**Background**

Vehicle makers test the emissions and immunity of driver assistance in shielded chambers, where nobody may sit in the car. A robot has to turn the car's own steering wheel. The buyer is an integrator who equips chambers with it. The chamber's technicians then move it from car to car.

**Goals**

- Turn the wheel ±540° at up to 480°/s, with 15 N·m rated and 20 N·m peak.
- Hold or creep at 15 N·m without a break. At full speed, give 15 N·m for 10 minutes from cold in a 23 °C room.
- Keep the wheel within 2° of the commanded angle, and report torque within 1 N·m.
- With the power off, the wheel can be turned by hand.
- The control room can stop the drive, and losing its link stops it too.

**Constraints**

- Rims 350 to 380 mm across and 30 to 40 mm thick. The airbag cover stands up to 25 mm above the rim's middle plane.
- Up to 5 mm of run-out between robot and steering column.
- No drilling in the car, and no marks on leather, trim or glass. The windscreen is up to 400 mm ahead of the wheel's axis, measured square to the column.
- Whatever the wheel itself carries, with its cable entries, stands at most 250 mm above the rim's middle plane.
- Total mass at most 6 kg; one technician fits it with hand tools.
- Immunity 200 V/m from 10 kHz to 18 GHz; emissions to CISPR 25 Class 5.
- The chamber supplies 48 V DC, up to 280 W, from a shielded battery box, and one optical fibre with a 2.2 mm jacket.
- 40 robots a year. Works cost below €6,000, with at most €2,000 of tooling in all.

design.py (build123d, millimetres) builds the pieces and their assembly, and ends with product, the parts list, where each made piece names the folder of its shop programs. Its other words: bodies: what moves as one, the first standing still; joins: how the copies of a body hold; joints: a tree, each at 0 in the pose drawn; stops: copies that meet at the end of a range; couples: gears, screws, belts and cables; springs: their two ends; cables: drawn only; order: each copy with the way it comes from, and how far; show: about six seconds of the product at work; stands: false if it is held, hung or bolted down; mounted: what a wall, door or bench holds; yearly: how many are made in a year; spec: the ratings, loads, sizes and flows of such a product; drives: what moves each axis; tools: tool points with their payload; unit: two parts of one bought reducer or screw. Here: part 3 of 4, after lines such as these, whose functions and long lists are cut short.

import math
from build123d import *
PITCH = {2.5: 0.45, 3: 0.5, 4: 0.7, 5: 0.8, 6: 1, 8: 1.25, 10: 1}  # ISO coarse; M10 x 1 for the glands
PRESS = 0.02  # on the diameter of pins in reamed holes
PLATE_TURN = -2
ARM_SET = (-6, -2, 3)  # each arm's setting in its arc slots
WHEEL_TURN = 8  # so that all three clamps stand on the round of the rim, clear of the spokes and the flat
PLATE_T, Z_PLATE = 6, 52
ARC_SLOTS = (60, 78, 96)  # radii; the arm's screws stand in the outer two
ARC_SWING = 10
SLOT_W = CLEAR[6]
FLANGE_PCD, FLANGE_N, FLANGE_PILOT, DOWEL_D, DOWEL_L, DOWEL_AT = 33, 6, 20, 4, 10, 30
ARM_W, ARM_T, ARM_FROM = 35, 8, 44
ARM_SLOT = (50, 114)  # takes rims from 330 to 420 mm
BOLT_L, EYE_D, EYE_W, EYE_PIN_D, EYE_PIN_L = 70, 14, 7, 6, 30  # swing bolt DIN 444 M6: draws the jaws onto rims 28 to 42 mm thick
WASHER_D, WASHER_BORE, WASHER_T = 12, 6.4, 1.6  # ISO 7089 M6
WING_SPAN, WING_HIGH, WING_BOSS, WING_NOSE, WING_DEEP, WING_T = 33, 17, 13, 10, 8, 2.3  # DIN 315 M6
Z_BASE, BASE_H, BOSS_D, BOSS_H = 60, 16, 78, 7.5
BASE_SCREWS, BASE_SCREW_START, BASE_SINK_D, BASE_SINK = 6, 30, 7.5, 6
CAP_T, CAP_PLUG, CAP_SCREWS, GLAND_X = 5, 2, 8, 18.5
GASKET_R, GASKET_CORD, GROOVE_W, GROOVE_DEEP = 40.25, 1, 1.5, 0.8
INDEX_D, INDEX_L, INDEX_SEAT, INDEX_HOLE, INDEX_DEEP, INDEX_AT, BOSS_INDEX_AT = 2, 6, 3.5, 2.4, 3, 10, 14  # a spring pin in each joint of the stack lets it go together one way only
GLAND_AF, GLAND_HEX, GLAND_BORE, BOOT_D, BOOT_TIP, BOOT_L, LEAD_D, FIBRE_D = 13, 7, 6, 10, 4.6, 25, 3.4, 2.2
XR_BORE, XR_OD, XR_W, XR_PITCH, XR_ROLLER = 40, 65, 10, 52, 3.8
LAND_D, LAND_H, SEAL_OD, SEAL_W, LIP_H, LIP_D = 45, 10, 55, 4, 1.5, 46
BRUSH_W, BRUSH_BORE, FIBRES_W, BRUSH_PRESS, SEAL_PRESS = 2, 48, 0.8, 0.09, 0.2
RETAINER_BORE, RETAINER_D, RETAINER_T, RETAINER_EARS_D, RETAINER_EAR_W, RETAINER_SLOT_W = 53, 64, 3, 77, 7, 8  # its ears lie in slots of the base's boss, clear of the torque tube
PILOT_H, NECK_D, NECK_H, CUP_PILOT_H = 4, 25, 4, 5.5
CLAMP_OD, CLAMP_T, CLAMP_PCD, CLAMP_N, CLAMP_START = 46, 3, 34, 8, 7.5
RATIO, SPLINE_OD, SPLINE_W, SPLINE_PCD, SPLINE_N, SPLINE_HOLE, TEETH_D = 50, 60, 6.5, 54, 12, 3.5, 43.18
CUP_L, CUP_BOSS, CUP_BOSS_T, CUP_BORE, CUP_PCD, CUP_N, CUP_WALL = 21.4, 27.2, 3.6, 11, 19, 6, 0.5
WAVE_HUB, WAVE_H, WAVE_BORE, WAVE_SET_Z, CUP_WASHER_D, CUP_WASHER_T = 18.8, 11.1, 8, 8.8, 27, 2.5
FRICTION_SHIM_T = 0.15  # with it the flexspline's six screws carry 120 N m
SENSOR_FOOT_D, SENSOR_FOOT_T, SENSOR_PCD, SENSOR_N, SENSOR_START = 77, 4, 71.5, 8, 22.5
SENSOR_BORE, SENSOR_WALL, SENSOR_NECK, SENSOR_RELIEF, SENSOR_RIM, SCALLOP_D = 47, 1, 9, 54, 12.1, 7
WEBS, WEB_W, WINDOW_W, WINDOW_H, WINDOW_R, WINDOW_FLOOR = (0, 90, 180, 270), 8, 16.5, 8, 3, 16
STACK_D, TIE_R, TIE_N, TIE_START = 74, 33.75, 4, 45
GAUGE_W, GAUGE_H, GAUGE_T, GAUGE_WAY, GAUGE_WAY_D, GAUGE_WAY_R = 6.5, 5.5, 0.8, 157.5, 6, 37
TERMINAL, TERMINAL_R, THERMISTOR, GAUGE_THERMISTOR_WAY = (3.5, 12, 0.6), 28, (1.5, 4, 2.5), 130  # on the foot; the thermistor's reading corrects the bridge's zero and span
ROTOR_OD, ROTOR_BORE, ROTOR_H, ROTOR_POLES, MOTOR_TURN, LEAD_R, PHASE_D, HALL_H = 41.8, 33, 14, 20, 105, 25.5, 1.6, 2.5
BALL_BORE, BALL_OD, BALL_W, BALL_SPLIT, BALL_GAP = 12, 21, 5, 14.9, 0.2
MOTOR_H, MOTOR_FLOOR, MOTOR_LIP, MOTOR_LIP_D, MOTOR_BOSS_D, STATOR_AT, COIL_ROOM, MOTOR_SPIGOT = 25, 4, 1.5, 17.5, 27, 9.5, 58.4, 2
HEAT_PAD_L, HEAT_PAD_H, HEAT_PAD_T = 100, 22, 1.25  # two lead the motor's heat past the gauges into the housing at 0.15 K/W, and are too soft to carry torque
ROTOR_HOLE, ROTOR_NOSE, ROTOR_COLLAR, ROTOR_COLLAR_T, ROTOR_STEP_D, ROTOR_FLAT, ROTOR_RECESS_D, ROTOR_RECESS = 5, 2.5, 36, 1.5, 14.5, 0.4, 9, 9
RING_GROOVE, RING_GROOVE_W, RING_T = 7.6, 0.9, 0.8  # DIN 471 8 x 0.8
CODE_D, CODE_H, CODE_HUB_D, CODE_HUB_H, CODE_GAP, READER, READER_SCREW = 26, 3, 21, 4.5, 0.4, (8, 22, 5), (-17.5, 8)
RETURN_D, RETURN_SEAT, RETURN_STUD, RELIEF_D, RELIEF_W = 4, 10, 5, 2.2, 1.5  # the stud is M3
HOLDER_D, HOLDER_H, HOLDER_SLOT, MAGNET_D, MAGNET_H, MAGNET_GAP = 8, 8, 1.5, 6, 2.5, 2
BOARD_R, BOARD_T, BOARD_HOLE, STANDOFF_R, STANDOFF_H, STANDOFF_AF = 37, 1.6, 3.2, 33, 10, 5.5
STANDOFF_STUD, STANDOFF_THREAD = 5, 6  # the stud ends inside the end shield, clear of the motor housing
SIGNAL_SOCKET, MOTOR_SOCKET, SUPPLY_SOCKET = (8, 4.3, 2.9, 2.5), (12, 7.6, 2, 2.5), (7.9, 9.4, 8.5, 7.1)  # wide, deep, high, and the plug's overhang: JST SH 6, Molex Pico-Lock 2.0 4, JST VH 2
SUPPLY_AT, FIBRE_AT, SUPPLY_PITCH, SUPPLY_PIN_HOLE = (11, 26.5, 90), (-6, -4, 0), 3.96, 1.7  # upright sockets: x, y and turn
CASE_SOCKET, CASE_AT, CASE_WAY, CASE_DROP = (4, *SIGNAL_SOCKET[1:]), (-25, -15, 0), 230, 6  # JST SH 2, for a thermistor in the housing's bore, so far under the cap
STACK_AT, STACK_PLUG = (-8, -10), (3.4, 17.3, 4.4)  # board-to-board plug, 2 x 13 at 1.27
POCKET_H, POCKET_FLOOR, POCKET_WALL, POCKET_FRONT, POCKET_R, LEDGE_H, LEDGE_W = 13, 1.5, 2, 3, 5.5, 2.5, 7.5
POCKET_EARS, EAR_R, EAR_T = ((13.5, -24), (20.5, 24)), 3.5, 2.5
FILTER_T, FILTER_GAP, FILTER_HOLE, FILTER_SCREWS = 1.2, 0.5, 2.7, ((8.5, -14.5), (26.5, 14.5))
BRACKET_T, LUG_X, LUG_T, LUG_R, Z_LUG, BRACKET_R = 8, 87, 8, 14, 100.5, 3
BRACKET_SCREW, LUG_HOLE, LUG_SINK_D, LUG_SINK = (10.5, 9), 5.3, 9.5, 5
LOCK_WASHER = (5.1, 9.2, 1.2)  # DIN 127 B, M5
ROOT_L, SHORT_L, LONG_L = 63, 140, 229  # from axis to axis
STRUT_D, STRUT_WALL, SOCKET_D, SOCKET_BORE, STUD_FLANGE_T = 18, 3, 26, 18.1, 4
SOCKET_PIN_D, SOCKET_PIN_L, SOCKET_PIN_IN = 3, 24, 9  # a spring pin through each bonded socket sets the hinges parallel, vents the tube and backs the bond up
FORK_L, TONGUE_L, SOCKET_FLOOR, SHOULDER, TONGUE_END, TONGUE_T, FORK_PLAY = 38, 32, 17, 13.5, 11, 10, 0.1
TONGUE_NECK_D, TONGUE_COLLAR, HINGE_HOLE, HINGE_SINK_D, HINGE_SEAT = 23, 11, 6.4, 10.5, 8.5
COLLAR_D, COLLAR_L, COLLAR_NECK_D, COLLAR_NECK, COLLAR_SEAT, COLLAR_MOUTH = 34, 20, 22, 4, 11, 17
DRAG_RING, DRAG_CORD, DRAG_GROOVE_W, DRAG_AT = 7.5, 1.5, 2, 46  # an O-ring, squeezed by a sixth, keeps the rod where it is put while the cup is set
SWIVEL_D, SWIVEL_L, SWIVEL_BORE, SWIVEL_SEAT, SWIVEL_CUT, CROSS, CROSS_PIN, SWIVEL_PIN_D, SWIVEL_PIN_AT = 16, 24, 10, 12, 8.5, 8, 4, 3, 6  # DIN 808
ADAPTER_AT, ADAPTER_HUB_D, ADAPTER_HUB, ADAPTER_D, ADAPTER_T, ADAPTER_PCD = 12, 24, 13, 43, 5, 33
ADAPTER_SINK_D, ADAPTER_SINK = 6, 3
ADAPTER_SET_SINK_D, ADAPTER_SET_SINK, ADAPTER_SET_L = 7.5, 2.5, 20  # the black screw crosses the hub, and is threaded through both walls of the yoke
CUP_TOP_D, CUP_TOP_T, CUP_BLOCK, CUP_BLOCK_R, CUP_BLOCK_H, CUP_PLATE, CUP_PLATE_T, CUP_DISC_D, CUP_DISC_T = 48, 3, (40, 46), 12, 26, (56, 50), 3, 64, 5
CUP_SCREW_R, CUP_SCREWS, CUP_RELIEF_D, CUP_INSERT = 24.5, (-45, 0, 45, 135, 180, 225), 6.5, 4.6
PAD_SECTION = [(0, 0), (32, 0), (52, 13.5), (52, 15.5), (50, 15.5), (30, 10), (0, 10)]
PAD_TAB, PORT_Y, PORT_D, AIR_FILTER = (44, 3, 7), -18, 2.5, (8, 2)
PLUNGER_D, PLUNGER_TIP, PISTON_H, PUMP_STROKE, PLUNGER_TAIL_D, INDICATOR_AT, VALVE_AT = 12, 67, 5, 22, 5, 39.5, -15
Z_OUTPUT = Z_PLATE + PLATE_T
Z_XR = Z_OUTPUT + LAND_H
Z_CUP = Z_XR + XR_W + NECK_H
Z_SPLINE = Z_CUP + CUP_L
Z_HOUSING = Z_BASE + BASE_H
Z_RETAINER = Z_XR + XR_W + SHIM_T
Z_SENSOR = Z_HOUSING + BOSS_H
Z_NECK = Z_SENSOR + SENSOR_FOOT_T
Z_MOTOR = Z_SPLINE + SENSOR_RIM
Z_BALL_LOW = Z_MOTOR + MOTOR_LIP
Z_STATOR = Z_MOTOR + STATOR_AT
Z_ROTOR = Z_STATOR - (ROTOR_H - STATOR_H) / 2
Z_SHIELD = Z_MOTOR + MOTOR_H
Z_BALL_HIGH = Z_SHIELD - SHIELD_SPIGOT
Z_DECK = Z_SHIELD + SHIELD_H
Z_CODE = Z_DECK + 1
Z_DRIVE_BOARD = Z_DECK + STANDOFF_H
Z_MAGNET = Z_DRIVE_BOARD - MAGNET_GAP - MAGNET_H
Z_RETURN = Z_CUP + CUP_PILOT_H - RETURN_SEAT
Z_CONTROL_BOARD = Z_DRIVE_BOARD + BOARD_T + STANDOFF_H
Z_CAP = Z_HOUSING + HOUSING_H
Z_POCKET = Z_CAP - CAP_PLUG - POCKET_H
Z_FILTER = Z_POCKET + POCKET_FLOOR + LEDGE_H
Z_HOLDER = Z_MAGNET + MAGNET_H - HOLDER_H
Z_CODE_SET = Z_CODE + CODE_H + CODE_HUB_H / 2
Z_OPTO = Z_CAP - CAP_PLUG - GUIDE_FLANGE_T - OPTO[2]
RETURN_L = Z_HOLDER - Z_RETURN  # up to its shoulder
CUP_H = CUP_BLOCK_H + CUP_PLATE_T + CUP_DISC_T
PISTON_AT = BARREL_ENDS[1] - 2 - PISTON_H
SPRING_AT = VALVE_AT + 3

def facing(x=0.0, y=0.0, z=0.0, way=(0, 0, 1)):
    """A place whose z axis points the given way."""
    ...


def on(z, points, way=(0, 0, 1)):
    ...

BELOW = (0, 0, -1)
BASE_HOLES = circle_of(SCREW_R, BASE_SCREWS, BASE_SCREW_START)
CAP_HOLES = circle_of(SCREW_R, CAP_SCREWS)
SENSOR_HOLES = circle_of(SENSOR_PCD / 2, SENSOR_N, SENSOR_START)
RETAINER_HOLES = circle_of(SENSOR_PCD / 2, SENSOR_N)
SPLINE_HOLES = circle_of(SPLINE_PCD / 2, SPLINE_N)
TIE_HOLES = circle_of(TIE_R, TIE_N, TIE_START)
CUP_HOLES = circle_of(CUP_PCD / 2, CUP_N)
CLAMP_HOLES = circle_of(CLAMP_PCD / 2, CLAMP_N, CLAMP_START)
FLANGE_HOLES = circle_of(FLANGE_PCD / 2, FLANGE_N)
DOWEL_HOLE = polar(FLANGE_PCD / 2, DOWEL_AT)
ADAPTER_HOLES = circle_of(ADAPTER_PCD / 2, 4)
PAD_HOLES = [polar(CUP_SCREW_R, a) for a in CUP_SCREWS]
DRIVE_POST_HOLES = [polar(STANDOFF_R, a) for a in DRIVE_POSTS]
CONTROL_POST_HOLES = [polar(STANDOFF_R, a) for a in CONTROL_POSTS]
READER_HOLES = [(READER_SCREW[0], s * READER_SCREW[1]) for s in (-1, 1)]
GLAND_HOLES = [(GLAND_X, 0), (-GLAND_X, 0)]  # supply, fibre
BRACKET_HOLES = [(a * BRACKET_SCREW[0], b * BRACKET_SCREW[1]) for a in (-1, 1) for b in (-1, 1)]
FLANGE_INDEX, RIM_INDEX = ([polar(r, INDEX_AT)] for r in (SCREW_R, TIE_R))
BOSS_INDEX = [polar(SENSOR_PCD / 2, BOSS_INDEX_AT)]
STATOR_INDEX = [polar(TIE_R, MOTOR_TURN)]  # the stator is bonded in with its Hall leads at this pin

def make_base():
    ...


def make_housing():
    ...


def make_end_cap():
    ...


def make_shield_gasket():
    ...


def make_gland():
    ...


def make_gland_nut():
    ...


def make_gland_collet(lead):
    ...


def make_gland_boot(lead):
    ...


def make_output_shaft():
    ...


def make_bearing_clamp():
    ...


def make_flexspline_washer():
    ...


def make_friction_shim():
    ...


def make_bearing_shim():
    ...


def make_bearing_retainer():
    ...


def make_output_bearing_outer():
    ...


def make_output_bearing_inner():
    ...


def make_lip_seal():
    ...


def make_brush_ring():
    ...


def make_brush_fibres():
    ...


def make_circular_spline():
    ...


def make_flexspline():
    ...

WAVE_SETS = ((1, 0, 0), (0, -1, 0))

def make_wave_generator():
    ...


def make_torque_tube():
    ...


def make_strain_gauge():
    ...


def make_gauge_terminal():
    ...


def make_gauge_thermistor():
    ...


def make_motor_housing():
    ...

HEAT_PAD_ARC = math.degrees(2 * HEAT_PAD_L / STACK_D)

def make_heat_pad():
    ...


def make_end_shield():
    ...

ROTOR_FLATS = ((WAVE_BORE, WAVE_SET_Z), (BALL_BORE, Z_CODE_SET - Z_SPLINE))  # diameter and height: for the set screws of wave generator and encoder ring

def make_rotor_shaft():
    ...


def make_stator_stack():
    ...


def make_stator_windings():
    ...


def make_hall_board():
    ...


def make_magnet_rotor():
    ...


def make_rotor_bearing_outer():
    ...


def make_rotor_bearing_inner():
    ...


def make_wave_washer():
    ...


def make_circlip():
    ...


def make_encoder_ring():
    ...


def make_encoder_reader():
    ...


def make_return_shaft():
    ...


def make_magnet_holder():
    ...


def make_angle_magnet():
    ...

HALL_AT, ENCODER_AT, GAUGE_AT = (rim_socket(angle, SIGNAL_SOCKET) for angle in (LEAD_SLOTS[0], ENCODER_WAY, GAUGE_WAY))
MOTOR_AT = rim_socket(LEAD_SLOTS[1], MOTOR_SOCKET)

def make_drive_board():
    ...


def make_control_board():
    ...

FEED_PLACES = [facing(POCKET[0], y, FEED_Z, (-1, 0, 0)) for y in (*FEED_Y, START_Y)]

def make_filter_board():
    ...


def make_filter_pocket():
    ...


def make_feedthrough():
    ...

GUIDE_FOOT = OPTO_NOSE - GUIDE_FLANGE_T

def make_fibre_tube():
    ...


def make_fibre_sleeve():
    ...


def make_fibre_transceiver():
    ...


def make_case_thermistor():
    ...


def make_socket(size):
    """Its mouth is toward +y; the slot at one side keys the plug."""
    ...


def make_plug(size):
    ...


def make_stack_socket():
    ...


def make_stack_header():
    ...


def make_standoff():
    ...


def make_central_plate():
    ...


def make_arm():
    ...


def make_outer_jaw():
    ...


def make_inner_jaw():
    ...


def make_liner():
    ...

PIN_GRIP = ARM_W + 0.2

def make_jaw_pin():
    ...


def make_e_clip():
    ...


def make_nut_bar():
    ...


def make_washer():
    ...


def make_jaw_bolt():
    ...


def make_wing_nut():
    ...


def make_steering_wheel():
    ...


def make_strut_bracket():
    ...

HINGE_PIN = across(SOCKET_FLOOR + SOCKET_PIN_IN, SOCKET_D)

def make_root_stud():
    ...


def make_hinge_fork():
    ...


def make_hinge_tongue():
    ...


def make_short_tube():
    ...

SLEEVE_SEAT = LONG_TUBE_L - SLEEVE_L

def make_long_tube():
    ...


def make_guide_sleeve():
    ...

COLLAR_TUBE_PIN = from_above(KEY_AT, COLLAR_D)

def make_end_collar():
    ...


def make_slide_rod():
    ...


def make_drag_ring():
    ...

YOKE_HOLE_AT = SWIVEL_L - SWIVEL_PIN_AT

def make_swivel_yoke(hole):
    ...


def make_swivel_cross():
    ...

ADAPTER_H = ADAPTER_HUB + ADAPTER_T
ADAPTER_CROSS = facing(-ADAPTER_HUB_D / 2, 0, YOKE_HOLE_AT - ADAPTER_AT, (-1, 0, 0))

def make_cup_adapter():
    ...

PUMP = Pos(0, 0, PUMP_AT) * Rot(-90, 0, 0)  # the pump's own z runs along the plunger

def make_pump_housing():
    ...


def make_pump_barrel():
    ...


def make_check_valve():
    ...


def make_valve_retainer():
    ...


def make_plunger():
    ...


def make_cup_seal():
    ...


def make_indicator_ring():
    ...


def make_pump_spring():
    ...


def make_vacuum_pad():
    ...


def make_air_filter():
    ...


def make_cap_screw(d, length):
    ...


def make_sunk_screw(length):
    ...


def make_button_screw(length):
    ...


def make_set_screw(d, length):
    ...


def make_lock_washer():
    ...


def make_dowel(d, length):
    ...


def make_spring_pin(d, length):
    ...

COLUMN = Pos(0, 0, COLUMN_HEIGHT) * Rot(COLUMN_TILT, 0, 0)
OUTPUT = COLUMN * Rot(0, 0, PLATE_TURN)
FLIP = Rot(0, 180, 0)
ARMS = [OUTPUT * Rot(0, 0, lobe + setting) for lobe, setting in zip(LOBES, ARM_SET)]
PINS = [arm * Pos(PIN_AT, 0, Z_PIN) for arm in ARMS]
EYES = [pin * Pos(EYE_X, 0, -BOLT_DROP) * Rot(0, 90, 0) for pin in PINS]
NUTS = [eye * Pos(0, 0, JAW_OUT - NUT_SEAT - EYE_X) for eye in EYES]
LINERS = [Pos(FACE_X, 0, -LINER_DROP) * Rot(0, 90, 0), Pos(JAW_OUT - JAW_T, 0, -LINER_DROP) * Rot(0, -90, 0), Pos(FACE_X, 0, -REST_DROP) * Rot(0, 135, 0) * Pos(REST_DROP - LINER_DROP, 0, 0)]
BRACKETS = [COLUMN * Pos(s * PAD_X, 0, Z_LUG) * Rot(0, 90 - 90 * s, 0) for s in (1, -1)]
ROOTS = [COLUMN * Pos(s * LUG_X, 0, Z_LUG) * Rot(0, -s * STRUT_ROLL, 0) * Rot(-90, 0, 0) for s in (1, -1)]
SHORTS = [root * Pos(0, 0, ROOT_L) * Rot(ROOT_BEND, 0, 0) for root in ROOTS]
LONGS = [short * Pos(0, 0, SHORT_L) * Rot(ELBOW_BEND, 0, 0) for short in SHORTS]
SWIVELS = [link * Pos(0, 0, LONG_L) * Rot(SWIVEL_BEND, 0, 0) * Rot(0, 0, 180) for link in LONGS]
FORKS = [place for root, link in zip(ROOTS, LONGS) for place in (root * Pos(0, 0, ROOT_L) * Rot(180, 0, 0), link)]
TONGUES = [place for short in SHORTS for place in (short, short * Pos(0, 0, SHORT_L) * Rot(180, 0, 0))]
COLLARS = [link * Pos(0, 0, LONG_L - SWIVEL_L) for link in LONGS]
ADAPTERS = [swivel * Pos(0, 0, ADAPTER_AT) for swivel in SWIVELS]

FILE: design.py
CUPS = [adapter * Pos(0, 0, ADAPTER_H) for adapter in ADAPTERS]
PUMPS = [cup * PUMP for cup in CUPS]
SOCKET_PINS = [*(socket * HINGE_PIN * Pos(0, 0, -(SOCKET_D + SOCKET_PIN_L) / 2) for socket in FORKS + TONGUES), *(collar * COLLAR_TUBE_PIN * Pos(0, 0, -(COLLAR_D + SOCKET_PIN_L) / 2) for collar in COLLARS)]
INDEX_PINS = [place for z, hole in ((Z_SENSOR, BOSS_INDEX), (Z_HOUSING, FLANGE_INDEX), (Z_MOTOR, RIM_INDEX), (Z_SHIELD, STATOR_INDEX), (Z_CAP, FLANGE_INDEX)) for place in on(z - INDEX_SEAT, hole)]


def level(z, turn=0):
    return COLUMN * Pos(0, 0, z) * Rot(0, 0, turn)


def socket_place(at, board):
    return COLUMN * Pos(at[0], at[1], board + BOARD_T) * Rot(0, 0, at[2])


def upright(size):
    return Pos(0, size[2] / 2, size[1] / 2) * Rot(90, 0, 0)


SIGNAL_PLACES = [socket_place(HALL_AT, Z_DRIVE_BOARD), socket_place(ENCODER_AT, Z_DRIVE_BOARD), socket_place(GAUGE_AT, Z_CONTROL_BOARD)]
MOTOR_PLACE = socket_place(MOTOR_AT, Z_DRIVE_BOARD)
SUPPLY_PLACE = socket_place(SUPPLY_AT, Z_DRIVE_BOARD) * upright(SUPPLY_SOCKET)
FIBRE_PLACE = socket_place(FIBRE_AT, Z_CONTROL_BOARD) * upright(SIGNAL_SOCKET)
HEAT_PAD_MIDDLES = (GAUGE_WAY + 90, GAUGE_WAY + 270)
CASE_PLACE = socket_place(CASE_AT, Z_CONTROL_BOARD) * upright(CASE_SOCKET)
GLANDS = [COLUMN * Pos(x, y, Z_CAP + CAP_T) for x, y in GLAND_HOLES]
Z_GAUGE = Z_NECK + SENSOR_NECK / 2
WAVE_SET_L = 5


def each(places, piece):
    return [place * piece for place in places]


def screws(frame, places, piece):
    return [frame * place * piece for place in places]


if __name__ == "__main__":
    assembly = Compound(children=[
        level(Z_BASE) * make_base(),  # Base-1
        level(Z_HOUSING) * make_housing(),  # Housing-1
        level(Z_CAP) * make_end_cap(),  # End cap-1
        *each([level(z - GROOVE_DEEP + GASKET_CORD / 2) for z in (Z_HOUSING, Z_CAP)], make_shield_gasket()),  # Shield gasket
        *screws(COLUMN, on(Z_BASE + BASE_SINK, BASE_HOLES, BELOW), make_cap_screw(4, 16)),  # Housing screw
        *screws(COLUMN, on(Z_CAP + CAP_T, CAP_HOLES), make_sunk_screw(10)),  # Cap screw
        GLANDS[0] * make_gland(),  # Supply gland-1
        GLANDS[1] * make_gland(),  # Fibre gland-1
        GLANDS[0] * make_gland_collet(LEAD_D),  # Supply collet-1
        GLANDS[1] * make_gland_collet(FIBRE_D),  # Fibre collet-1
        GLANDS[0] * make_gland_nut(),  # Supply gland nut-1
        GLANDS[1] * make_gland_nut(),  # Fibre gland nut-1
        GLANDS[0] * make_gland_boot(LEAD_D),  # Supply boot-1
        GLANDS[1] * make_gland_boot(FIBRE_D),  # Fibre boot-1
        *screws(COLUMN, INDEX_PINS, make_spring_pin(INDEX_D, INDEX_L)),  # Index pin
        level(Z_BASE + LIP_H) * make_brush_ring(),  # Brush ring-1
        level(Z_BASE + LIP_H) * make_brush_fibres(),  # Brush fibres-1
        level(Z_BASE + LIP_H + BRUSH_W) * make_lip_seal(),  # Lip seal-1
        level(Z_XR) * make_output_bearing_outer(),  # Output bearing outer ring-1
        level(Z_XR) * make_output_bearing_inner(),  # Output bearing inner ring-1
        level(Z_OUTPUT, PLATE_TURN) * make_output_shaft(),  # Output shaft-1
        level(Z_XR + XR_W, PLATE_TURN) * make_bearing_clamp(),  # Bearing clamp-1
        *screws(OUTPUT, on(Z_XR + XR_W + CLAMP_T, CLAMP_HOLES), make_sunk_screw(8)),  # Clamp screw
        level(Z_XR + XR_W) * make_bearing_shim(),  # Bearing shim-1
        level(Z_RETAINER) * make_bearing_retainer(),  # Bearing retainer-1
        *screws(COLUMN, on(Z_RETAINER + RETAINER_T, RETAINER_HOLES), make_button_screw(8)),  # Retainer screw
        level(Z_SENSOR) * make_torque_tube(),  # Torque tube-1
        *each([level(Z_GAUGE, angle) for angle in WEBS], make_strain_gauge()),  # Strain gauge
        level(Z_NECK, GAUGE_WAY) * Pos(TERMINAL_R, 0, 0) * make_gauge_terminal(),  # Gauge terminal-1
        level(Z_NECK, GAUGE_THERMISTOR_WAY) * Pos(TERMINAL_R + 1, 0, 0) * make_gauge_thermistor(),  # Gauge thermistor-1
        *screws(COLUMN, on(Z_NECK, SENSOR_HOLES), make_cap_screw(3, 10)),  # Torque tube screw
        level(Z_CUP - FRICTION_SHIM_T, PLATE_TURN) * make_friction_shim(),  # Friction shim-1
        level(Z_CUP, PLATE_TURN) * make_flexspline(),  # Flexspline-1
        level(Z_CUP + CUP_BOSS_T, PLATE_TURN) * make_flexspline_washer(),  # Flexspline washer-1
        *screws(OUTPUT, on(Z_CUP + CUP_BOSS_T + CUP_WASHER_T, CUP_HOLES), make_cap_screw(3, 12)),  # Flexspline screw
        level(Z_SPLINE) * make_circular_spline(),  # Circular spline-1
        *screws(COLUMN, on(Z_SPLINE + SPLINE_W, SPLINE_HOLES), make_cap_screw(3, 12)),  # Spline screw
        level(Z_SPLINE) * make_wave_generator(),  # Wave generator-1
        *screws(level(Z_SPLINE), [facing(z=z, way=way) * Pos(0, 0, d / 2 - ROTOR_FLAT + WAVE_SET_L) for d, z in ROTOR_FLATS for way in WAVE_SETS], make_set_screw(3, WAVE_SET_L)),  # Hub set screw

        level(Z_SPLINE - RING_T) * make_circlip(),  # Circlip-1
        level(Z_SPLINE) * make_rotor_shaft(),  # Rotor shaft-1
        level(Z_ROTOR) * make_magnet_rotor(),  # Magnet rotor-1
        *each([level(Z_BALL_LOW), level(Z_BALL_HIGH)], make_rotor_bearing_outer()),  # Rotor bearing outer ring
        *each([level(Z_BALL_LOW), level(Z_BALL_HIGH)], make_rotor_bearing_inner()),  # Rotor bearing inner ring
        level(Z_BALL_HIGH + BALL_W) * make_wave_washer(),  # Wave washer-1
        level(Z_MOTOR) * make_motor_housing(),  # Motor housing-1
        *each([level(Z_MOTOR + (MOTOR_H - HEAT_PAD_H) / 2, middle - HEAT_PAD_ARC / 2) for middle in HEAT_PAD_MIDDLES], make_heat_pad()),  # Heat pad
        level(Z_STATOR, MOTOR_TURN) * make_stator_stack(),  # Stator stack-1
        level(Z_STATOR, MOTOR_TURN) * make_stator_windings(),  # Stator windings-1
        level(Z_STATOR, MOTOR_TURN) * make_hall_board(),  # Hall board-1
        level(Z_SHIELD) * make_end_shield(),  # End shield-1
        *screws(COLUMN, on(Z_DECK, TIE_HOLES), make_cap_screw(3, 40)),  # Tie screw
        level(Z_CODE) * make_encoder_ring(),  # Encoder ring-1
        level(Z_DECK) * make_encoder_reader(),  # Encoder reader-1
        *screws(COLUMN, on(Z_DECK + READER[2], READER_HOLES), make_cap_screw(2.5, 8)),  # Reader screw
        level(Z_RETURN) * make_return_shaft(),  # Return shaft-1
        level(Z_HOLDER) * make_magnet_holder(),  # Magnet holder-1
        level(Z_MAGNET) * make_angle_magnet(),  # Angle magnet-1
        *screws(COLUMN, on(Z_DECK, DRIVE_POST_HOLES) + on(Z_DRIVE_BOARD + BOARD_T, CONTROL_POST_HOLES), make_standoff()),  # Standoff
        level(Z_DRIVE_BOARD) * make_drive_board(),  # Drive board-1
        level(Z_CONTROL_BOARD) * make_control_board(),  # Control board-1
        *screws(COLUMN, on(Z_DRIVE_BOARD + BOARD_T, DRIVE_POST_HOLES[:1]) + on(Z_CONTROL_BOARD + BOARD_T, CONTROL_POST_HOLES), make_cap_screw(3, 6)),  # Board screw
        *each(SIGNAL_PLACES, make_socket(SIGNAL_SOCKET)),  # Signal socket
        FIBRE_PLACE * make_socket(SIGNAL_SOCKET),  # Transceiver socket-1
        *each([*SIGNAL_PLACES, FIBRE_PLACE], make_plug(SIGNAL_SOCKET)),  # Signal plug
        MOTOR_PLACE * make_socket(MOTOR_SOCKET),  # Motor socket-1
        MOTOR_PLACE * make_plug(MOTOR_SOCKET),  # Motor plug-1
        SUPPLY_PLACE * make_socket(SUPPLY_SOCKET),  # Supply socket-1
        SUPPLY_PLACE * make_plug(SUPPLY_SOCKET),  # Supply plug-1
        CASE_PLACE * make_socket(CASE_SOCKET),  # Thermistor socket-1
        CASE_PLACE * make_plug(CASE_SOCKET),  # Thermistor plug-1
        level(Z_CAP - CASE_DROP, CASE_WAY) * make_case_thermistor(),  # Case thermistor-1
        COLUMN * Pos(*STACK_AT, Z_DRIVE_BOARD + BOARD_T) * make_stack_header(),  # Stacking header-1
        COLUMN * Pos(*STACK_AT, Z_CONTROL_BOARD) * make_stack_socket(),  # Stacking socket-1
        COLUMN * Pos(*GLAND_HOLES[1], Z_OPTO) * make_fibre_transceiver(),  # Fibre transceiver-1
        COLUMN * Pos(*GLAND_HOLES[1], Z_CAP - CAP_PLUG) * make_fibre_tube(),  # Fibre tube-1
        COLUMN * Pos(*GLAND_HOLES[1], Z_CAP - CAP_PLUG + GUIDE_FOOT) * make_fibre_sleeve(),  # Fibre sleeve-1
        level(Z_POCKET) * make_filter_pocket(),  # Filter pocket-1
        *screws(COLUMN, on(Z_CAP - CAP_PLUG - EAR_T, POCKET_EARS, BELOW), make_cap_screw(2.5, 6)),  # Pocket screw
        level(Z_FILTER) * make_filter_board(),  # Filter board-1
        *screws(COLUMN, on(Z_FILTER + FILTER_T, FILTER_SCREWS), make_cap_screw(2.5, 4)),  # Filter screw
        *screws(level(Z_POCKET), FEED_PLACES, make_feedthrough()),  # Feedthrough capacitor
        level(Z_PLATE, PLATE_TURN) * make_central_plate(),  # Central plate-1
        OUTPUT * Pos(*DOWEL_HOLE, Z_OUTPUT - PILOT_H) * make_dowel(DOWEL_D, DOWEL_L),  # Flange dowel-1
        *screws(OUTPUT, on(Z_PLATE, FLANGE_HOLES, BELOW), make_cap_screw(5, 12)),  # Flange screw
        *each(PINS, make_arm()),  # Arm
        *each([arm * Pos(r, 0, Z_OUTPUT) for arm in ARMS for r in ARC_SLOTS[1:]], make_washer()),  # Arm washer
        *each([arm * Pos(r, 0, Z_OUTPUT + WASHER_T) for arm in ARMS for r in ARC_SLOTS[1:]], make_cap_screw(6, 25)),  # Arm screw
        *each([arm * Pos(sum(ARC_SLOTS[1:]) / 2, 0, Z_PLATE - ARM_T) for arm in ARMS], make_nut_bar()),  # Nut bar
        *each(PINS, make_inner_jaw()),  # Inner jaw
        *each(PINS, make_outer_jaw()),  # Outer jaw
        *each([pin * place for place in LINERS for pin in PINS], make_liner()),  # Liner
        *each([pin * Pos(0, -ARM_W / 2, 0) * Rot(90, 0, 0) for pin in PINS], make_jaw_pin()),  # Jaw pin
        *each([pin * Pos(0, PIN_GRIP - ARM_W / 2, 0) * Rot(-90, 0, 0) * Rot(0, 0, 180) for pin in PINS], make_e_clip()),  # Jaw pin clip
        *each(EYES, make_jaw_bolt()),  # Jaw bolt
        *each([eye * facing(0, -EYE_PIN_L / 2, 0, (0, 1, 0)) for eye in EYES], make_dowel(EYE_PIN_D, EYE_PIN_L)),  # Eye pin
        *each(NUTS, make_wing_nut()),  # Wing nut
        level(0, WHEEL_TURN) * make_steering_wheel(),  # Steering wheel-1
        *each(BRACKETS, make_strut_bracket()),  # Strut bracket
        *each([bracket * facing(BRACKET_T, y, z, (1, 0, 0)) for bracket in BRACKETS for y, z in BRACKET_HOLES], make_cap_screw(5, 16)),  # Bracket screw
        *each([root * Pos(0, 0, LUG_T / 2) for root in ROOTS], make_root_stud()),  # Root stud
        *each([root * Pos(0, 0, LUG_SINK - LUG_T / 2) * FLIP for root in ROOTS], make_lock_washer()),  # Root washer
        *each([root * Pos(0, 0, LUG_SINK - LUG_T / 2 - LOCK_WASHER[2]) * FLIP for root in ROOTS], make_cap_screw(5, 12)),  # Root screw
        *each(FORKS, make_hinge_fork()),  # Hinge fork
        *each(TONGUES, make_hinge_tongue()),  # Hinge tongue
        *each([fork * facing(HINGE_SEAT, 0, 0, (1, 0, 0)) for fork in FORKS], make_cap_screw(6, 20)),  # Hinge screw
        *each([short * Pos(0, 0, SOCKET_FLOOR) for short in SHORTS], make_short_tube()),  # Short tube
        *each([link * Pos(0, 0, SOCKET_FLOOR) for link in LONGS], make_long_tube()),  # Long tube
        *each(COLLARS, make_end_collar()),  # End collar
        *each([link * Pos(0, 0, SOCKET_FLOOR + SLEEVE_SEAT) for link in LONGS], make_guide_sleeve()),  # Guide sleeve
        *each(COLLARS, make_slide_rod()),  # Slide rod
        *each([collar * Pos(0, 0, -DRAG_AT) for collar in COLLARS], make_drag_ring()),  # Drag ring
        *each(SOCKET_PINS, make_spring_pin(SOCKET_PIN_D, SOCKET_PIN_L)),  # Socket pin
        *each([link * Pos(0, 0, LONG_L) * FLIP for link in LONGS], make_swivel_yoke(SWIVEL_PIN_D - PRESS)),  # Strut yoke
        *each([swivel * Rot(0, 0, 90) for swivel in SWIVELS], make_swivel_yoke(4)),  # Cup yoke
        *each(SWIVELS, make_swivel_cross()),  # Swivel cross
        *each([collar * facing(0, -SWIVEL_D / 2, SWIVEL_PIN_AT, (0, 1, 0)) for collar in COLLARS], make_dowel(SWIVEL_PIN_D, SWIVEL_D)),  # Swivel pin
        *each(ADAPTERS, make_cup_adapter()),  # Cup adapter
        *each([adapter * ADAPTER_CROSS * Pos(0, 0, -ADAPTER_SET_SINK) for adapter in ADAPTERS], make_cap_screw(4, ADAPTER_SET_L)),  # Adapter set screw
        *each([adapter * place for adapter in ADAPTERS for place in on(ADAPTER_HUB + ADAPTER_SINK, ADAPTER_HOLES, BELOW)], make_cap_screw(3, 6)),  # Adapter screw
        *each(CUPS, make_pump_housing()),  # Pump housing
        *each([cup * Pos(0, 0, CUP_H) for cup in CUPS], make_vacuum_pad()),  # Vacuum pad
        *each([cup * place for cup in CUPS for place in on(CUP_BLOCK_H, PAD_HOLES, BELOW)], make_cap_screw(3, 12)),  # Pad screw
        *each([cup * Pos(0, PORT_Y, CUP_H + PAD_SECTION[-1][1]) for cup in CUPS], make_air_filter()),  # Air filter
        *each(PUMPS, make_pump_barrel()),  # Pump barrel
        *each([pump * Pos(0, 0, VALVE_AT) for pump in PUMPS], make_check_valve()),  # Check valve
        *each([pump * Pos(0, 0, VALVE_AT + 0.8) for pump in PUMPS], make_valve_retainer()),  # Valve retainer
        *each([pump * Pos(0, 0, SPRING_AT) for pump in PUMPS], make_pump_spring()),  # Pump spring
        *each(PUMPS, make_plunger()),  # Plunger
        *each([pump * Pos(0, 0, PISTON_AT + 1) for pump in PUMPS], make_cup_seal()),  # Cup seal
        *each([pump * Pos(0, 0, INDICATOR_AT - 0.75) for pump in PUMPS], make_indicator_ring()),  # Indicator ring
    ])


# ---------------------------------------------------------------- product

def at(frame, x=0.0, y=0.0, z=0.0):
    return [round(v, 4) for v in (frame * Pos(x, y, z)).position]


def way(frame, x=0.0, y=0.0, z=1.0):
    return [round(v, 6) for v in ((frame * Pos(x, y, z)).position - frame.position).normalized()]


def copies(name, last, first=1):
    return [f"{name}-{k}" for k in range(first, last + 1)]


def share(name, each_has, k):
    """The copies that belong to the k-th arm or strut, counted from 0."""
    return copies(name, each_has * (k + 1), each_has * k + 1)


def made(name, material, finish):
    return {name: {"folder": name.lower().replace(" ", "_"), "material": material, "finish": finish}}


def bought(name, material, finish, grams, **more):
    return {"bought": name, "material": material, "finish": finish, "grams": grams, **more}


def thread(male, d, start, end):
    return {"male": male, "d": d, "pitch": PITCH[d], "from": list(start), "to": list(end)}


def put(names, frame=None, x=0.0, y=0.0, z=1.0, travel=30):
    step = {"put": [names] if isinstance(names, str) else names}
    return {**step, "from": way(frame, x, y, z), "travel": travel} if frame else step


def above(names, travel=30):
    return put(names, COLUMN, travel=travel)


def beneath(names, travel=30):
    return put(names, COLUMN, z=-1, travel=travel)


def cable(d, finish, *points):
    return {"d": d, "finish": finish, "through": [["housing", at(COLUMN, *place), way(COLUMN, *heading)] for place, heading in points]}


ALUMINIUM, STRONG_ALUMINIUM, STAINLESS, BRASS = "aluminium 6061-T6", "aluminium 7075-T6", "stainless steel 303", "brass C360"
DARK, BRIGHT, CUP_GREY = "#5c5e68 anodised aluminium", "aluminium", "#8794a0 plastic"
REDUCER = "strain wave reducer, cup set of size 17 with an 8 mm Oldham input hub, 50 to 1, 16 N m rated, 34 N m peak"
MOTOR = "frameless brushless servo motor kit 60 x 10 with Hall board, 48 V, 0.5 N m continuous at 5.5 A, 1.4 N m peak, 4000 rpm, 0.55 ohm between leads"
CROSSED = "crossed roller bearing 40 x 65 x 10, split outer ring, 10.6 kN"
ENCODER = "magnetic encoder ring on a set-screw hub and reader 26, bore 12, 131072 steps, 5 V 0.1 A"
GLAND = "EMC cable gland M10 x 1 with a clamping collet and bend protection"
FIBRE_GLAND = "optical fibre entry M10 x 1 with a clamping collet and a boot for 2.2 mm fibre, 50 N grip"
GLAND_USES = (("Supply", GLAND), ("Fibre", FIBRE_GLAND))
THERMISTOR_BEAD = "NTC thermistor 10 k, 1 %, insulated, with two leads"
BRUSH = "conductive fibre shaft grounding ring 45 x 55 x 2"
STACKING = "board-to-board connector 2 x 13, pitch 1.27, height 10"
JOINT = "universal joint DIN 808, 16 x 48, bore 10, 45 degrees, stainless, one hub cross-drilled 3 and one cross-tapped M4"
CUP = "pump vacuum cup 104 mm with red-line plunger, 150 N working load at a safety factor of 3"
# The drive's and the cup adapters' screws are set in threadlocker, which also seals the bracket screws' holes through the housing's wall. The bright screws are of stainless steel A2-70, the black ones of class 12.9.
SCREWS = {"Housing screw": "ISO4762 M4x16", "Cap screw": "ISO10642 M3x10", "Clamp screw": "ISO10642 M3x8", "Tie screw": "ISO4762 M3x40", "Reader screw": "ISO4762 M2.5x8",
          "Board screw": "ISO4762 M3x6", "Pocket screw": "ISO4762 M2.5x6", "Filter screw": "ISO4762 M2.5x4", "Flange dowel": "ISO2338 4x10", "Flange screw": "ISO4762 M5x12",
          "Arm washer": "ISO7089 M6", "Jaw pin clip": "DIN6799 3.2", "Root screw": "ISO4762 M5x12", "Hinge screw": "ISO4762 M6x20", "Swivel pin": "ISO2338 3x16",
          "Eye pin": "ISO2338 6x30", "Retainer screw": "ISO7380 M3x8"}
DARK_SCREWS = {"Torque tube screw": "ISO4762 M3x10", "Flexspline screw": "ISO4762 M3x12", "Spline screw": "ISO4762 M3x12", "Hub set screw": "ISO4026 M3x5", "Arm screw": "ISO4762 M6x25",
               "Bracket screw": "ISO4762 M5x16", "Adapter set screw": "ISO4762 M4x20", "Adapter screw": "ISO4762 M3x6"}

pieces = {
    **{name: entry for group in (
        *(made(name, ALUMINIUM, DARK) for name in ("Base", "Housing", "Central plate", "Arm", "Hinge tongue", "Short tube", "Long tube", "End collar")),
        made("End cap", ALUMINIUM, "#45464c anodised aluminium"), *(made(name, STRONG_ALUMINIUM, DARK) for name in ("Inner jaw", "Outer jaw", "Hinge fork", "Root stud")),
        *(made(name, ALUMINIUM, BRIGHT) for name in ("Motor housing", "End shield", "Strut bracket", "Cup adapter")),
        made("Torque tube", STRONG_ALUMINIUM, BRIGHT),
        *(made(name, STAINLESS, "stainless steel") for name in ("Output shaft", "Bearing clamp", "Flexspline washer", "Rotor shaft", "Return shaft", "Nut bar")),
        *(made(name, BRASS, "brass") for name in ("Magnet holder", "Filter pocket", "Fibre tube")),
        *(made(name, "FR4", "green") for name in ("Drive board", "Control board", "Filter board")),
        made("Liner", "rubber NBR", "black rubber"), made("Bearing retainer", "stainless steel 304", "stainless steel"), made("Slide rod", STAINLESS, "stainless steel"),
        made("Guide sleeve", "acetal (POM)", "black plastic")) for name, entry in group.items()},
    **{name: {"bought": size, "finish": "stainless steel"} for name, size in SCREWS.items()},
    **{name: {"bought": size, "finish": "blackened steel"} for name, size in DARK_SCREWS.items()},
    "Index pin": bought("slotted spring pin ISO 8752 2 x 6, heavy duty, 2.82 kN", "spring steel", "blackened spring steel", 0.1, flexible=True),
    "Socket pin": bought("slotted spring pin ISO 8752 3 x 24, heavy duty, 6.32 kN", "spring steel", "blackened spring steel", 0.8, flexible=True),
    "Heat pad": bought("thermal gap pad 100 x 22 x 1.25, 2 W/m K, self-adhesive, with a slip film", "silicone", "grey rubber", 6),
    "Shield gasket": bought("conductive silicone O-ring 79.5 x 1", "silicone", "grey rubber", 0.5),
    **{f"{use} gland": bought(name, "brass", "chrome", 6, threads=[thread(True, 10, (0, 0, 0), (0, 0, -CAP_T - CAP_PLUG))]) for use, name in GLAND_USES},
    **{f"{use} collet": bought(name, "PA6", "black plastic", 0.3) for use, name in GLAND_USES},
    **{f"{use} gland nut": bought(name, "brass", "chrome", 3.5) for use, name in GLAND_USES},
    **{f"{use} boot": bought(name, "rubber", "light grey rubber", 1) for use, name in GLAND_USES},
    "Brush ring": bought(BRUSH, "aluminium", "aluminium", 3),
    "Brush fibres": bought(BRUSH, "carbon fibre tufts", "black felt", 0.2, flexible=True),
    "Lip seal": bought("rotary shaft seal 45 x 55 x 4, type G, nbr", "rubber", "black rubber", 4),
    "Output bearing outer ring": bought(CROSSED, "bearing steel", "ground steel", 92.7),
    "Output bearing inner ring": bought(CROSSED, "bearing steel", "ground steel", 67.3),
    "Bearing shim": bought("shim ring DIN 988 52 x 65 x 0.2", "steel", "bright steel", 1.9),
    "Friction shim": bought("diamond-coated friction shim for a size 17 flexspline, 25 x 11 x 0.15", "steel", "nickel", 0.4),
    "Strain gauge": bought("foil strain gauge, 45 degree shear half bridge, 350 ohm, temperature-compensated for aluminium", "polyimide under silicone", "orange plastic", 0.1),
    "Gauge terminal": bought("bondable terminal strip for strain gauges, 6 pads", "glass-epoxy board", "green", 0.1),
    "Gauge thermistor": bought(THERMISTOR_BEAD, "epoxy", "black plastic", 0.1),
    "Case thermistor": bought(THERMISTOR_BEAD, "epoxy", "black plastic", 0.1),
    "Circular spline": bought(REDUCER, "cast iron", "grey steel", 75),
    "Flexspline": bought(REDUCER, "alloy steel", "bright steel", 30),
    "Wave generator": bought(REDUCER, "bearing steel", "bright steel", 45,
                             threads=[thread(False, 3, *((x * d / 2, y * d / 2, WAVE_SET_Z) for d in (WAVE_BORE, WAVE_HUB))) for x, y, _ in WAVE_SETS]),
    "Circlip": bought("shaft circlip DIN 471 8 x 0.8, groove 7.6 x 0.9", "spring steel", "blackened spring steel", 0.24, flexible=True),
    "Stator stack": bought(MOTOR, "laminated silicon steel", "steel", 67.9),
    "Stator windings": bought(MOTOR, "copper, potted", "copper", 70),
    "Hall board": bought(MOTOR, "glass-epoxy board", "green", 2.4),
    "Magnet rotor": bought(MOTOR, "steel ring with neodymium magnets", "nickel", 53.6),
    "Rotor bearing outer ring": {"bought": "BEARING 6801"},
    "Rotor bearing inner ring": {"bought": "BEARING 6801"},
    "Wave washer": bought("wave spring washer for bearing 6801 that clings in its bore, 21 x 17.6 x 0.25, 25 N", "spring steel", "bright steel", 0.2, flexible=True),
    "Encoder ring": bought(ENCODER, "stainless steel with a magnetic rim", "black magnetic rim on steel", 19,
                           threads=[thread(False, 3, *((x * d / 2, y * d / 2, Z_CODE_SET - Z_CODE) for d in (BALL_BORE, CODE_HUB_D))) for x, y, _ in WAVE_SETS]),
    "Encoder reader": bought(ENCODER, "potted board", "black plastic", 2),
    "Angle magnet": bought("neodymium disc magnet 6 x 2.5, N35H, diametrically magnetised", "neodymium", "nickel", 0.5),
    "Standoff": bought("brass board standoff M3 x 10 with a 5 mm stud", "brass", "brass", 2.2,
                       threads=[thread(True, 3, (0, 0, 0), (0, 0, -STANDOFF_STUD)), thread(False, 3, (0, 0, STANDOFF_H), (0, 0, STANDOFF_H - STANDOFF_THREAD))]),
    "Signal socket": bought("JST SH side-entry socket, 6 ways, 1 A", "PA6", "white plastic", 0.2),
    "Transceiver socket": bought("JST SH top-entry socket, 6 ways, 1 A", "PA6", "white plastic", 0.2),
    "Signal plug": bought("JST SH keyed plug, 6 ways, 1 A", "PA6", "white plastic", 0.1),
    "Thermistor socket": bought("JST SH top-entry socket, 2 ways, 1 A", "PA6", "white plastic", 0.1),
    "Thermistor plug": bought("JST SH keyed plug, 2 ways, 1 A", "PA6", "white plastic", 0.1),
    "Motor socket": bought("Molex Pico-Lock 2.0 socket, 4 ways, 6.5 A", "PA6", "black plastic", 0.3),
    "Motor plug": bought("Molex Pico-Lock 2.0 keyed plug, 4 ways, 6.5 A", "PA6", "black plastic", 0.2),
    "Supply socket": bought("JST VH top-entry header, 2 ways, 10 A", "PA6", "white plastic", 0.8),
    "Supply plug": bought("JST VH keyed locking plug, 2 ways, 10 A", "PA6", "white plastic", 0.8),
    "Stacking header": bought(STACKING + ", header", "PA6", "black plastic", 0.8),
    "Stacking socket": bought(STACKING + ", socket", "PA6", "black plastic", 0.6),
    "Fibre transceiver": bought("single-fibre optical transceiver for 2.2 mm fibre, 6 mm nose, flat lead, 3.3 V 0.05 A", "PBT", "grey plastic", 1.5),
    "Fibre sleeve": bought("silicone grommet sleeve 2.3 x 3.1 x 8", "silicone", "white rubber", 0.1),
    "Feedthrough capacitor": bought("feedthrough capacitor M3, 10 nF, 100 V, 10 A", "brass", "nickel", 0.5, threads=[thread(True, 3, (0, 0, 0), (0, 0, -POCKET_FRONT))]),
    "Jaw pin": bought("headed hinge pin 5 mm, grip 35.2, grooved for an E-clip, stainless steel", "stainless steel", "stainless steel", 6.3),
    "Root washer": bought("split lock washer M5, stainless steel A2", "stainless steel", "stainless steel", 0.4),
    "Jaw bolt": bought("swing bolt DIN 444 LB M6 x 70, threaded to the eye, stainless steel A2", "stainless steel", "stainless steel", 19, threads=[thread(True, 6, (0, 0, BOLT_L), (0, 0, EYE_D))]),
    "Wing nut": bought("wing nut M6, German form, span 33, stainless steel", "stainless steel", "stainless steel", 8.9, threads=[thread(False, 6, (0, 0, 0), (0, 0, WING_DEEP))]),
    "Steering wheel": bought("the car's own steering wheel, 364 mm", "foam and leather on a magnesium frame", "#565b5c plastic", 1800, prop=True),
    "Strut yoke": bought(JOINT, "stainless steel", "bright steel", 21),
    "Cup yoke": bought(JOINT, "stainless steel", "bright steel", 21, threads=[thread(False, 4, *((0, s * d / 2, YOKE_HOLE_AT) for d in (SWIVEL_D, SWIVEL_BORE))) for s in (-1, 1)]),
    "Drag ring": {"bought": "ORING 7.5x1.5", "material": "rubber NBR", "finish": "black rubber"},
    "Swivel cross": bought(JOINT, "stainless steel", "bright steel", 5),
    "Pump housing": bought(CUP, "PA6-GF30", CUP_GREY, 85, threads=[thread(False, 3, (x, y, 0), (x, y, CUP_INSERT)) for x, y in ADAPTER_HOLES]),
    "Vacuum pad": bought(CUP, "rubber on a rigid insert", "#9aa6b0 rubber", 130),
    "Pad screw": bought(CUP, "steel", "blackened steel", 1),
    "Air filter": bought(CUP, "porous HDPE", "white plastic", 0.1),
    "Pump barrel": bought(CUP, "acetal (POM)", "white plastic", 10),
    "Check valve": bought(CUP, "rubber", "black rubber", 0.1),
    "Valve retainer": bought(CUP, "acetal (POM)", "white plastic", 0.3),
    "Pump spring": bought(CUP, "stainless steel", "stainless steel", 1.5),
    "Plunger": bought(CUP, "acetal (POM)", "white plastic", 7),
    "Cup seal": bought(CUP, "rubber", "black rubber", 0.2),
    "Indicator ring": bought(CUP, "rubber", "red rubber", 0.1),
}
pieces["Return shaft"]["threads"] = [thread(True, 3, (0, 0, RETURN_L + RETURN_STUD), (0, 0, RETURN_L + RELIEF_W))]
pieces["Magnet holder"]["threads"] = [thread(False, 3, (0, 0, 0), (0, 0, HOLDER_H - MAGNET_H))]

PLUNGER_PARTS = ("Plunger", "Cup seal", "Indicator ring")
CUP_PARTS = ("Pump housing", "Vacuum pad", "Air filter", "Pump barrel", "Check valve", "Valve retainer", "Pump spring")
bodies = {
    "housing": ["Base-1"],
    "output": ["Output shaft-1", "Output bearing inner ring-1", "Bearing clamp-1", *copies("Clamp screw", CLAMP_N), "Friction shim-1", "Flexspline-1", "Flexspline washer-1", *copies("Flexspline screw", CUP_N),
               "Return shaft-1", "Magnet holder-1", "Angle magnet-1", "Central plate-1", "Flange dowel-1", *copies("Flange screw", FLANGE_N)],
    "car's wheel": ["Steering wheel-1"],
    "rotor": ["Rotor shaft-1", "Magnet rotor-1", "Wave generator-1", *copies("Hub set screw", 4), "Circlip-1", *copies("Rotor bearing inner ring", 2), "Encoder ring-1"],
}
joints = [{"name": "steering", "type": "hinge", "on": "housing", "moves": "output", "at": at(COLUMN, z=Z_XR), "axis": way(COLUMN), "range": [-540, 540]},
          {"name": "rotor", "type": "hinge", "on": "housing", "moves": "rotor", "at": at(COLUMN, z=Z_ROTOR), "axis": way(COLUMN)}]
joins = [["Brush ring-1", "Base-1", "press"], ["Lip seal-1", "Base-1", "press"], ["Flange dowel-1", "Output shaft-1", "press"], ["Fibre sleeve-1", "Fibre tube-1", "press"],
         ["Case thermistor-1", "Housing-1", "glue"],
         *([part, "Torque tube-1", "glue"] for part in (*copies("Strain gauge", len(WEBS)), "Gauge terminal-1", "Gauge thermistor-1")),
         *([ring, "Rotor shaft-1", "press"] for ring in copies("Rotor bearing inner ring", 2)),
         *([pin, f"{seat}-1", "press"] for pin, seat in zip(copies("Index pin", 5), ("Base", "Base", "Torque tube", "Motor housing", "Housing"))),
         *([pad, "Motor housing-1", "glue"] for pad in copies("Heat pad", 2)),
         ["Rotor bearing outer ring-1", "Motor housing-1", "glue"],  # this bearing takes the wave generator's thrust both ways; the upper one floats under its wave washer
         ["Stator stack-1", "Motor housing-1", "glue"], ["Stator windings-1", "Stator stack-1", "glue"], ["Hall board-1", "Stator windings-1", "glue"],
         ["Magnet rotor-1", "Rotor shaft-1", "glue"], ["Return shaft-1", "Output shaft-1", "glue"], ["Angle magnet-1", "Magnet holder-1", "glue"],
         ["Fibre tube-1", "Fibre gland-1", "glue"],  # silver-filled epoxy, which closes the shield
         ["Fibre transceiver-1", "Fibre tube-1", "glue"],
         *([part, "Drive board-1", "solder"] for part in ("Signal socket-1", "Signal socket-2", "Motor socket-1", "Supply socket-1", "Stacking header-1")),
         *([part, "Control board-1", "solder"] for part in ("Signal socket-3", "Stacking socket-1", "Transceiver socket-1", "Thermistor socket-1")),
         *([f"{kind} plug-{k}", f"{kind} socket-{k}", "press"] for kind, k in (("Signal", 1), ("Signal", 2), ("Signal", 3), ("Motor", 1), ("Supply", 1), ("Thermistor", 1))),
         ["Signal plug-4", "Transceiver socket-1", "press"]]  # each plug holds by its own lock and comes out again
stops, springs = [], []

order = [
    put("Base-1"), above(copies("Index pin", 2)), above(["Brush ring-1", "Brush fibres-1"]), above("Lip seal-1"), above(["Output bearing outer ring-1", "Output bearing inner ring-1"]),
    {"group": "output shaft", "steps": [put("Output shaft-1"), beneath("Flange dowel-1")]},  # the bare shaft lies on the press's anvil
    beneath("@output shaft", 40), above("Bearing clamp-1"), above(copies("Clamp screw", CLAMP_N)), above("Bearing shim-1"), above("Bearing retainer-1"), above(copies("Retainer screw", SENSOR_N)),
    {"group": "torque sensor", "steps": [put("Torque tube-1"), above("Index pin-3"), *(put(f"Strain gauge-{k + 1}", level(0, angle), 1, 0, 0) for k, angle in enumerate(WEBS)),
                                         put("Gauge terminal-1", level(0, GAUGE_WAY), 1, 0, 0.1), put("Gauge thermistor-1", level(0, GAUGE_THERMISTOR_WAY), 1, 0, 0.1)]},
    above("@torque sensor"), above(copies("Torque tube screw", SENSOR_N), 50), above("Friction shim-1", 40), above("Flexspline-1", 40), above("Flexspline washer-1", 40), above(copies("Flexspline screw", CUP_N), 45),
    above("Circular spline-1"), above(copies("Spline screw", SPLINE_N)), above("Return shaft-1", 45),
    {"group": "rotor", "steps": [put("Rotor shaft-1"), beneath("Magnet rotor-1", 40), beneath(["Rotor bearing outer ring-1", "Rotor bearing inner ring-1"]),
                                 above(["Rotor bearing outer ring-2", "Rotor bearing inner ring-2"])]},
    {"group": "motor", "steps": [put("Motor housing-1"), above("Index pin-4"), above(["Stator stack-1", "Stator windings-1", "Hall board-1"]), above("@rotor", 50),
                                 beneath("Wave generator-1"), put("Circlip-1", COLUMN, z=-1, travel=5), *(put(f"Hub set screw-{k + 1}", COLUMN, *side, travel=10) for k, side in enumerate(WAVE_SETS))]},
    {"group": "shield", "steps": [put("End shield-1"), beneath("Wave washer-1")]},
    above("@motor", 60), above("@shield"), above(copies("Tie screw", TIE_N), 50), above("Encoder ring-1"), *(put(f"Hub set screw-{k + 3}", COLUMN, *side, travel=10) for k, side in enumerate(WAVE_SETS)),
    above("Encoder reader-1"), above(copies("Reader screw", 2)),
    {"group": "magnet", "steps": [put("Magnet holder-1"), above("Angle magnet-1")]},
    above("@magnet"), above(copies("Standoff", 4)),
    {"group": "drive", "steps": [put("Drive board-1"), above(["Signal socket-1", "Signal socket-2", "Motor socket-1", "Supply socket-1", "Stacking header-1"])]},
    above("@drive"), above([*copies("Standoff", 7, 5), "Board screw-1"]), put("Signal plug-1", SIGNAL_PLACES[0], 0, 1, 0, 5), put("Signal plug-2", SIGNAL_PLACES[1], 0, 1, 0, 5),
    put("Motor plug-1", MOTOR_PLACE, 0, 1, 0, 5),
    {"group": "controller", "steps": [put("Control board-1"), beneath("Stacking socket-1"), above(["Signal socket-3", "Transceiver socket-1", "Thermistor socket-1"])]},
    above("@controller"), above(copies("Board screw", 4, 2)), put("Signal plug-3", SIGNAL_PLACES[2], 0, 1, 0, 5),
    *(put(f"Heat pad-{k + 1}", level(0, middle), 1, 0, 0) for k, middle in enumerate(HEAT_PAD_MIDDLES)),
    {"group": "can", "steps": [put("Housing-1"), above("Index pin-5")]},
    above("Shield gasket-1", 120), above("@can", 120), beneath(copies("Housing screw", BASE_SCREWS)), above(["Case thermistor-1", "Thermistor plug-1"]), above("Shield gasket-2"),

    {"group": "filter", "steps": [put("Filter pocket-1"), above("Filter board-1"), above(copies("Filter screw", 2)), put(copies("Feedthrough capacitor", len(FEED_PLACES)), COLUMN, -1, 0, 0)]},
    {"group": "cap", "steps": [put("End cap-1"), *(above([f"{use} {part}-1" for part in ("gland", "collet", "gland nut", "boot")]) for use, _ in GLAND_USES), beneath("Fibre tube-1"), beneath("Fibre sleeve-1"),
                               beneath("Fibre transceiver-1"), beneath("@filter"), beneath(copies("Pocket screw", 2))]},
    above(["Supply plug-1", "Signal plug-4"]),  # on their leads, with the cap held beside them
    above("@cap"), above(copies("Cap screw", CAP_SCREWS)), beneath("Central plate-1"), beneath(copies("Flange screw", FLANGE_N)),
]

JAW_SWING, INNER_SWING, BOLT_SWING, BOLT_OUT, NUT_LOOSE, NUT_OFF, WHEEL_OUT = (-22.5, 90), (0, 22.5), (-3.5, 245), 95, 1530, 7200, 300
UNCLAMPED = {name: value for n in (1, 2, 3) for name, value in ((f"wing nut {n}", NUT_LOOSE), (f"bolt {n}", BOLT_OUT))}
OFF_THE_WHEEL = {**UNCLAMPED, "lift off": WHEEL_OUT}
joints += [{"name": "lift off", "type": "slide", "on": "output", "moves": "car's wheel", "at": at(COLUMN), "axis": way(COLUMN, z=-1), "range": [0, WHEEL_OUT], "after": UNCLAMPED, "comes_out": True,
            "holds_by": ["Liner-4", "Steering wheel-1"]}]  # the wheel stays on its column; unclamped, the robot sits on the inner jaws' rests until it is lifted off
SLOT_PLAY = (SLOT_W - 6) / 2
ARM_TRAVEL = (round(ARC_SLOTS[2] - ARM_SLOT[1] - SLOT_PLAY, 1), round(ARC_SLOTS[1] - ARM_SLOT[0] + SLOT_PLAY, 1))
ARC_TRAVEL = round(ARC_SWING + math.degrees(SLOT_PLAY / ARC_SLOTS[2]), 2)
for k, (pin, eye, nut) in enumerate(zip(PINS, EYES, NUTS)):
    n, arm_screws = k + 1, share("Arm screw", 2, k)
    bodies.update({f"arm clamp {n}": [f"Nut bar-{n}", *arm_screws, *share("Arm washer", 2, k)], f"arm {n}": [f"Arm-{n}", f"Jaw pin-{n}", f"Jaw pin clip-{n}"],
                   f"inner jaw {n}": [f"Inner jaw-{n}", f"Liner-{n}", f"Liner-{n + 6}", f"Eye pin-{n}"], f"outer jaw {n}": [f"Outer jaw-{n}", f"Liner-{n + 3}"],
                   f"bolt {n}": [f"Jaw bolt-{n}"], f"wing nut {n}": [f"Wing nut-{n}"]})
    joins += [[f"Liner-{n}", f"Inner jaw-{n}", "glue"], [f"Liner-{n + 3}", f"Outer jaw-{n}", "glue"], [f"Liner-{n + 6}", f"Inner jaw-{n}", "glue"], [f"Eye pin-{n}", f"Inner jaw-{n}", "press"]]
    arc = [round(s * ARC_TRAVEL - ARM_SET[k], 2) for s in (-1, 1)]
    stops += [{"joint": f"arm swing {n}", "at": end, "between": [arm_screws[1], "Central plate-1"]} for end in arc]
    stops += [{"joint": f"arm {n}", "at": end, "between": [f"Arm-{n}", screw]} for end, screw in zip(ARM_TRAVEL, reversed(arm_screws))]
    stops += [{"joint": f"inner jaw {n}", "at": 0, "between": [f"Inner jaw-{n}", f"Arm-{n}"]}]
    joints += [{"name": f"arm swing {n}", "type": "hinge", "on": "output", "moves": f"arm clamp {n}", "at": at(COLUMN, z=Z_PLATE), "axis": way(COLUMN), "range": arc, "after": OFF_THE_WHEEL,
                "holds_by": [share("Arm washer", 2, k)[1], "Central plate-1"]},  # its two screws run in the plate's arc slots
               {"name": f"arm {n}", "type": "slide", "on": f"arm clamp {n}", "moves": f"arm {n}", "at": at(pin), "axis": way(pin, 1, 0, 0), "range": list(ARM_TRAVEL), "after": OFF_THE_WHEEL,
                "holds_by": [f"Arm-{n}", f"Nut bar-{n}"]},
               *({"name": f"{jaw} jaw {n}", "type": "hinge", "on": f"arm {n}", "moves": f"{jaw} jaw {n}", "at": at(pin), "axis": way(pin, 0, -1, 0), "range": list(swing), "after": OFF_THE_WHEEL,
                  "holds_by": [f"Liner-{liner}", "Steering wheel-1"]} for jaw, swing, liner in (("inner", INNER_SWING, n), ("outer", JAW_SWING, n + 3))),
               {"name": f"bolt {n}", "type": "hinge", "on": f"inner jaw {n}", "moves": f"bolt {n}", "at": at(eye), "axis": way(pin, 0, 1, 0), "range": list(BOLT_SWING), "after": {f"wing nut {n}": NUT_LOOSE},
                "holds_by": [f"Wing nut-{n}", f"Outer jaw-{n}"]},
               {"name": f"wing nut {n}", "type": "screw", "on": f"bolt {n}", "moves": f"wing nut {n}", "at": at(nut), "axis": way(nut), "pitch": PITCH[6], "range": [0, NUT_OFF],
                "comes_out": True}]  # the jaws and liners spring by some millimetres and keep it tight
    order += [{"group": f"inner jaw {n}", "steps": [put(f"Inner jaw-{n}"), put(f"Liner-{n + 6}", pin, 1, 0, -1), put(f"Liner-{n}", pin, 1, 0, 0)]},
              {"group": f"outer jaw {n}", "steps": [put(f"Outer jaw-{n}"), put(f"Liner-{n + 3}", pin, -1, 0, 0)]},
              {"group": f"arm {n}", "steps": [put(f"Arm-{n}"), put(f"@outer jaw {n}", pin, 1, 0, 0), beneath(f"@inner jaw {n}"), put(f"Jaw pin-{n}", pin, 0, -1, 0, 45),
                                              put(f"Jaw pin clip-{n}", pin, 1, 0, 0, 10)]},
              beneath(f"@arm {n}"), beneath(f"Nut bar-{n}"), above(share("Arm washer", 2, k)), above(arm_screws)]

HINGE_SWING, SWIVEL_SWING = 90, 45
ROLL_SWING = (-15, 90)  # inward, the other strut is in the way
ARMS_CLEAR = -30  # the steering angle that takes the clamp's arms from under the struts
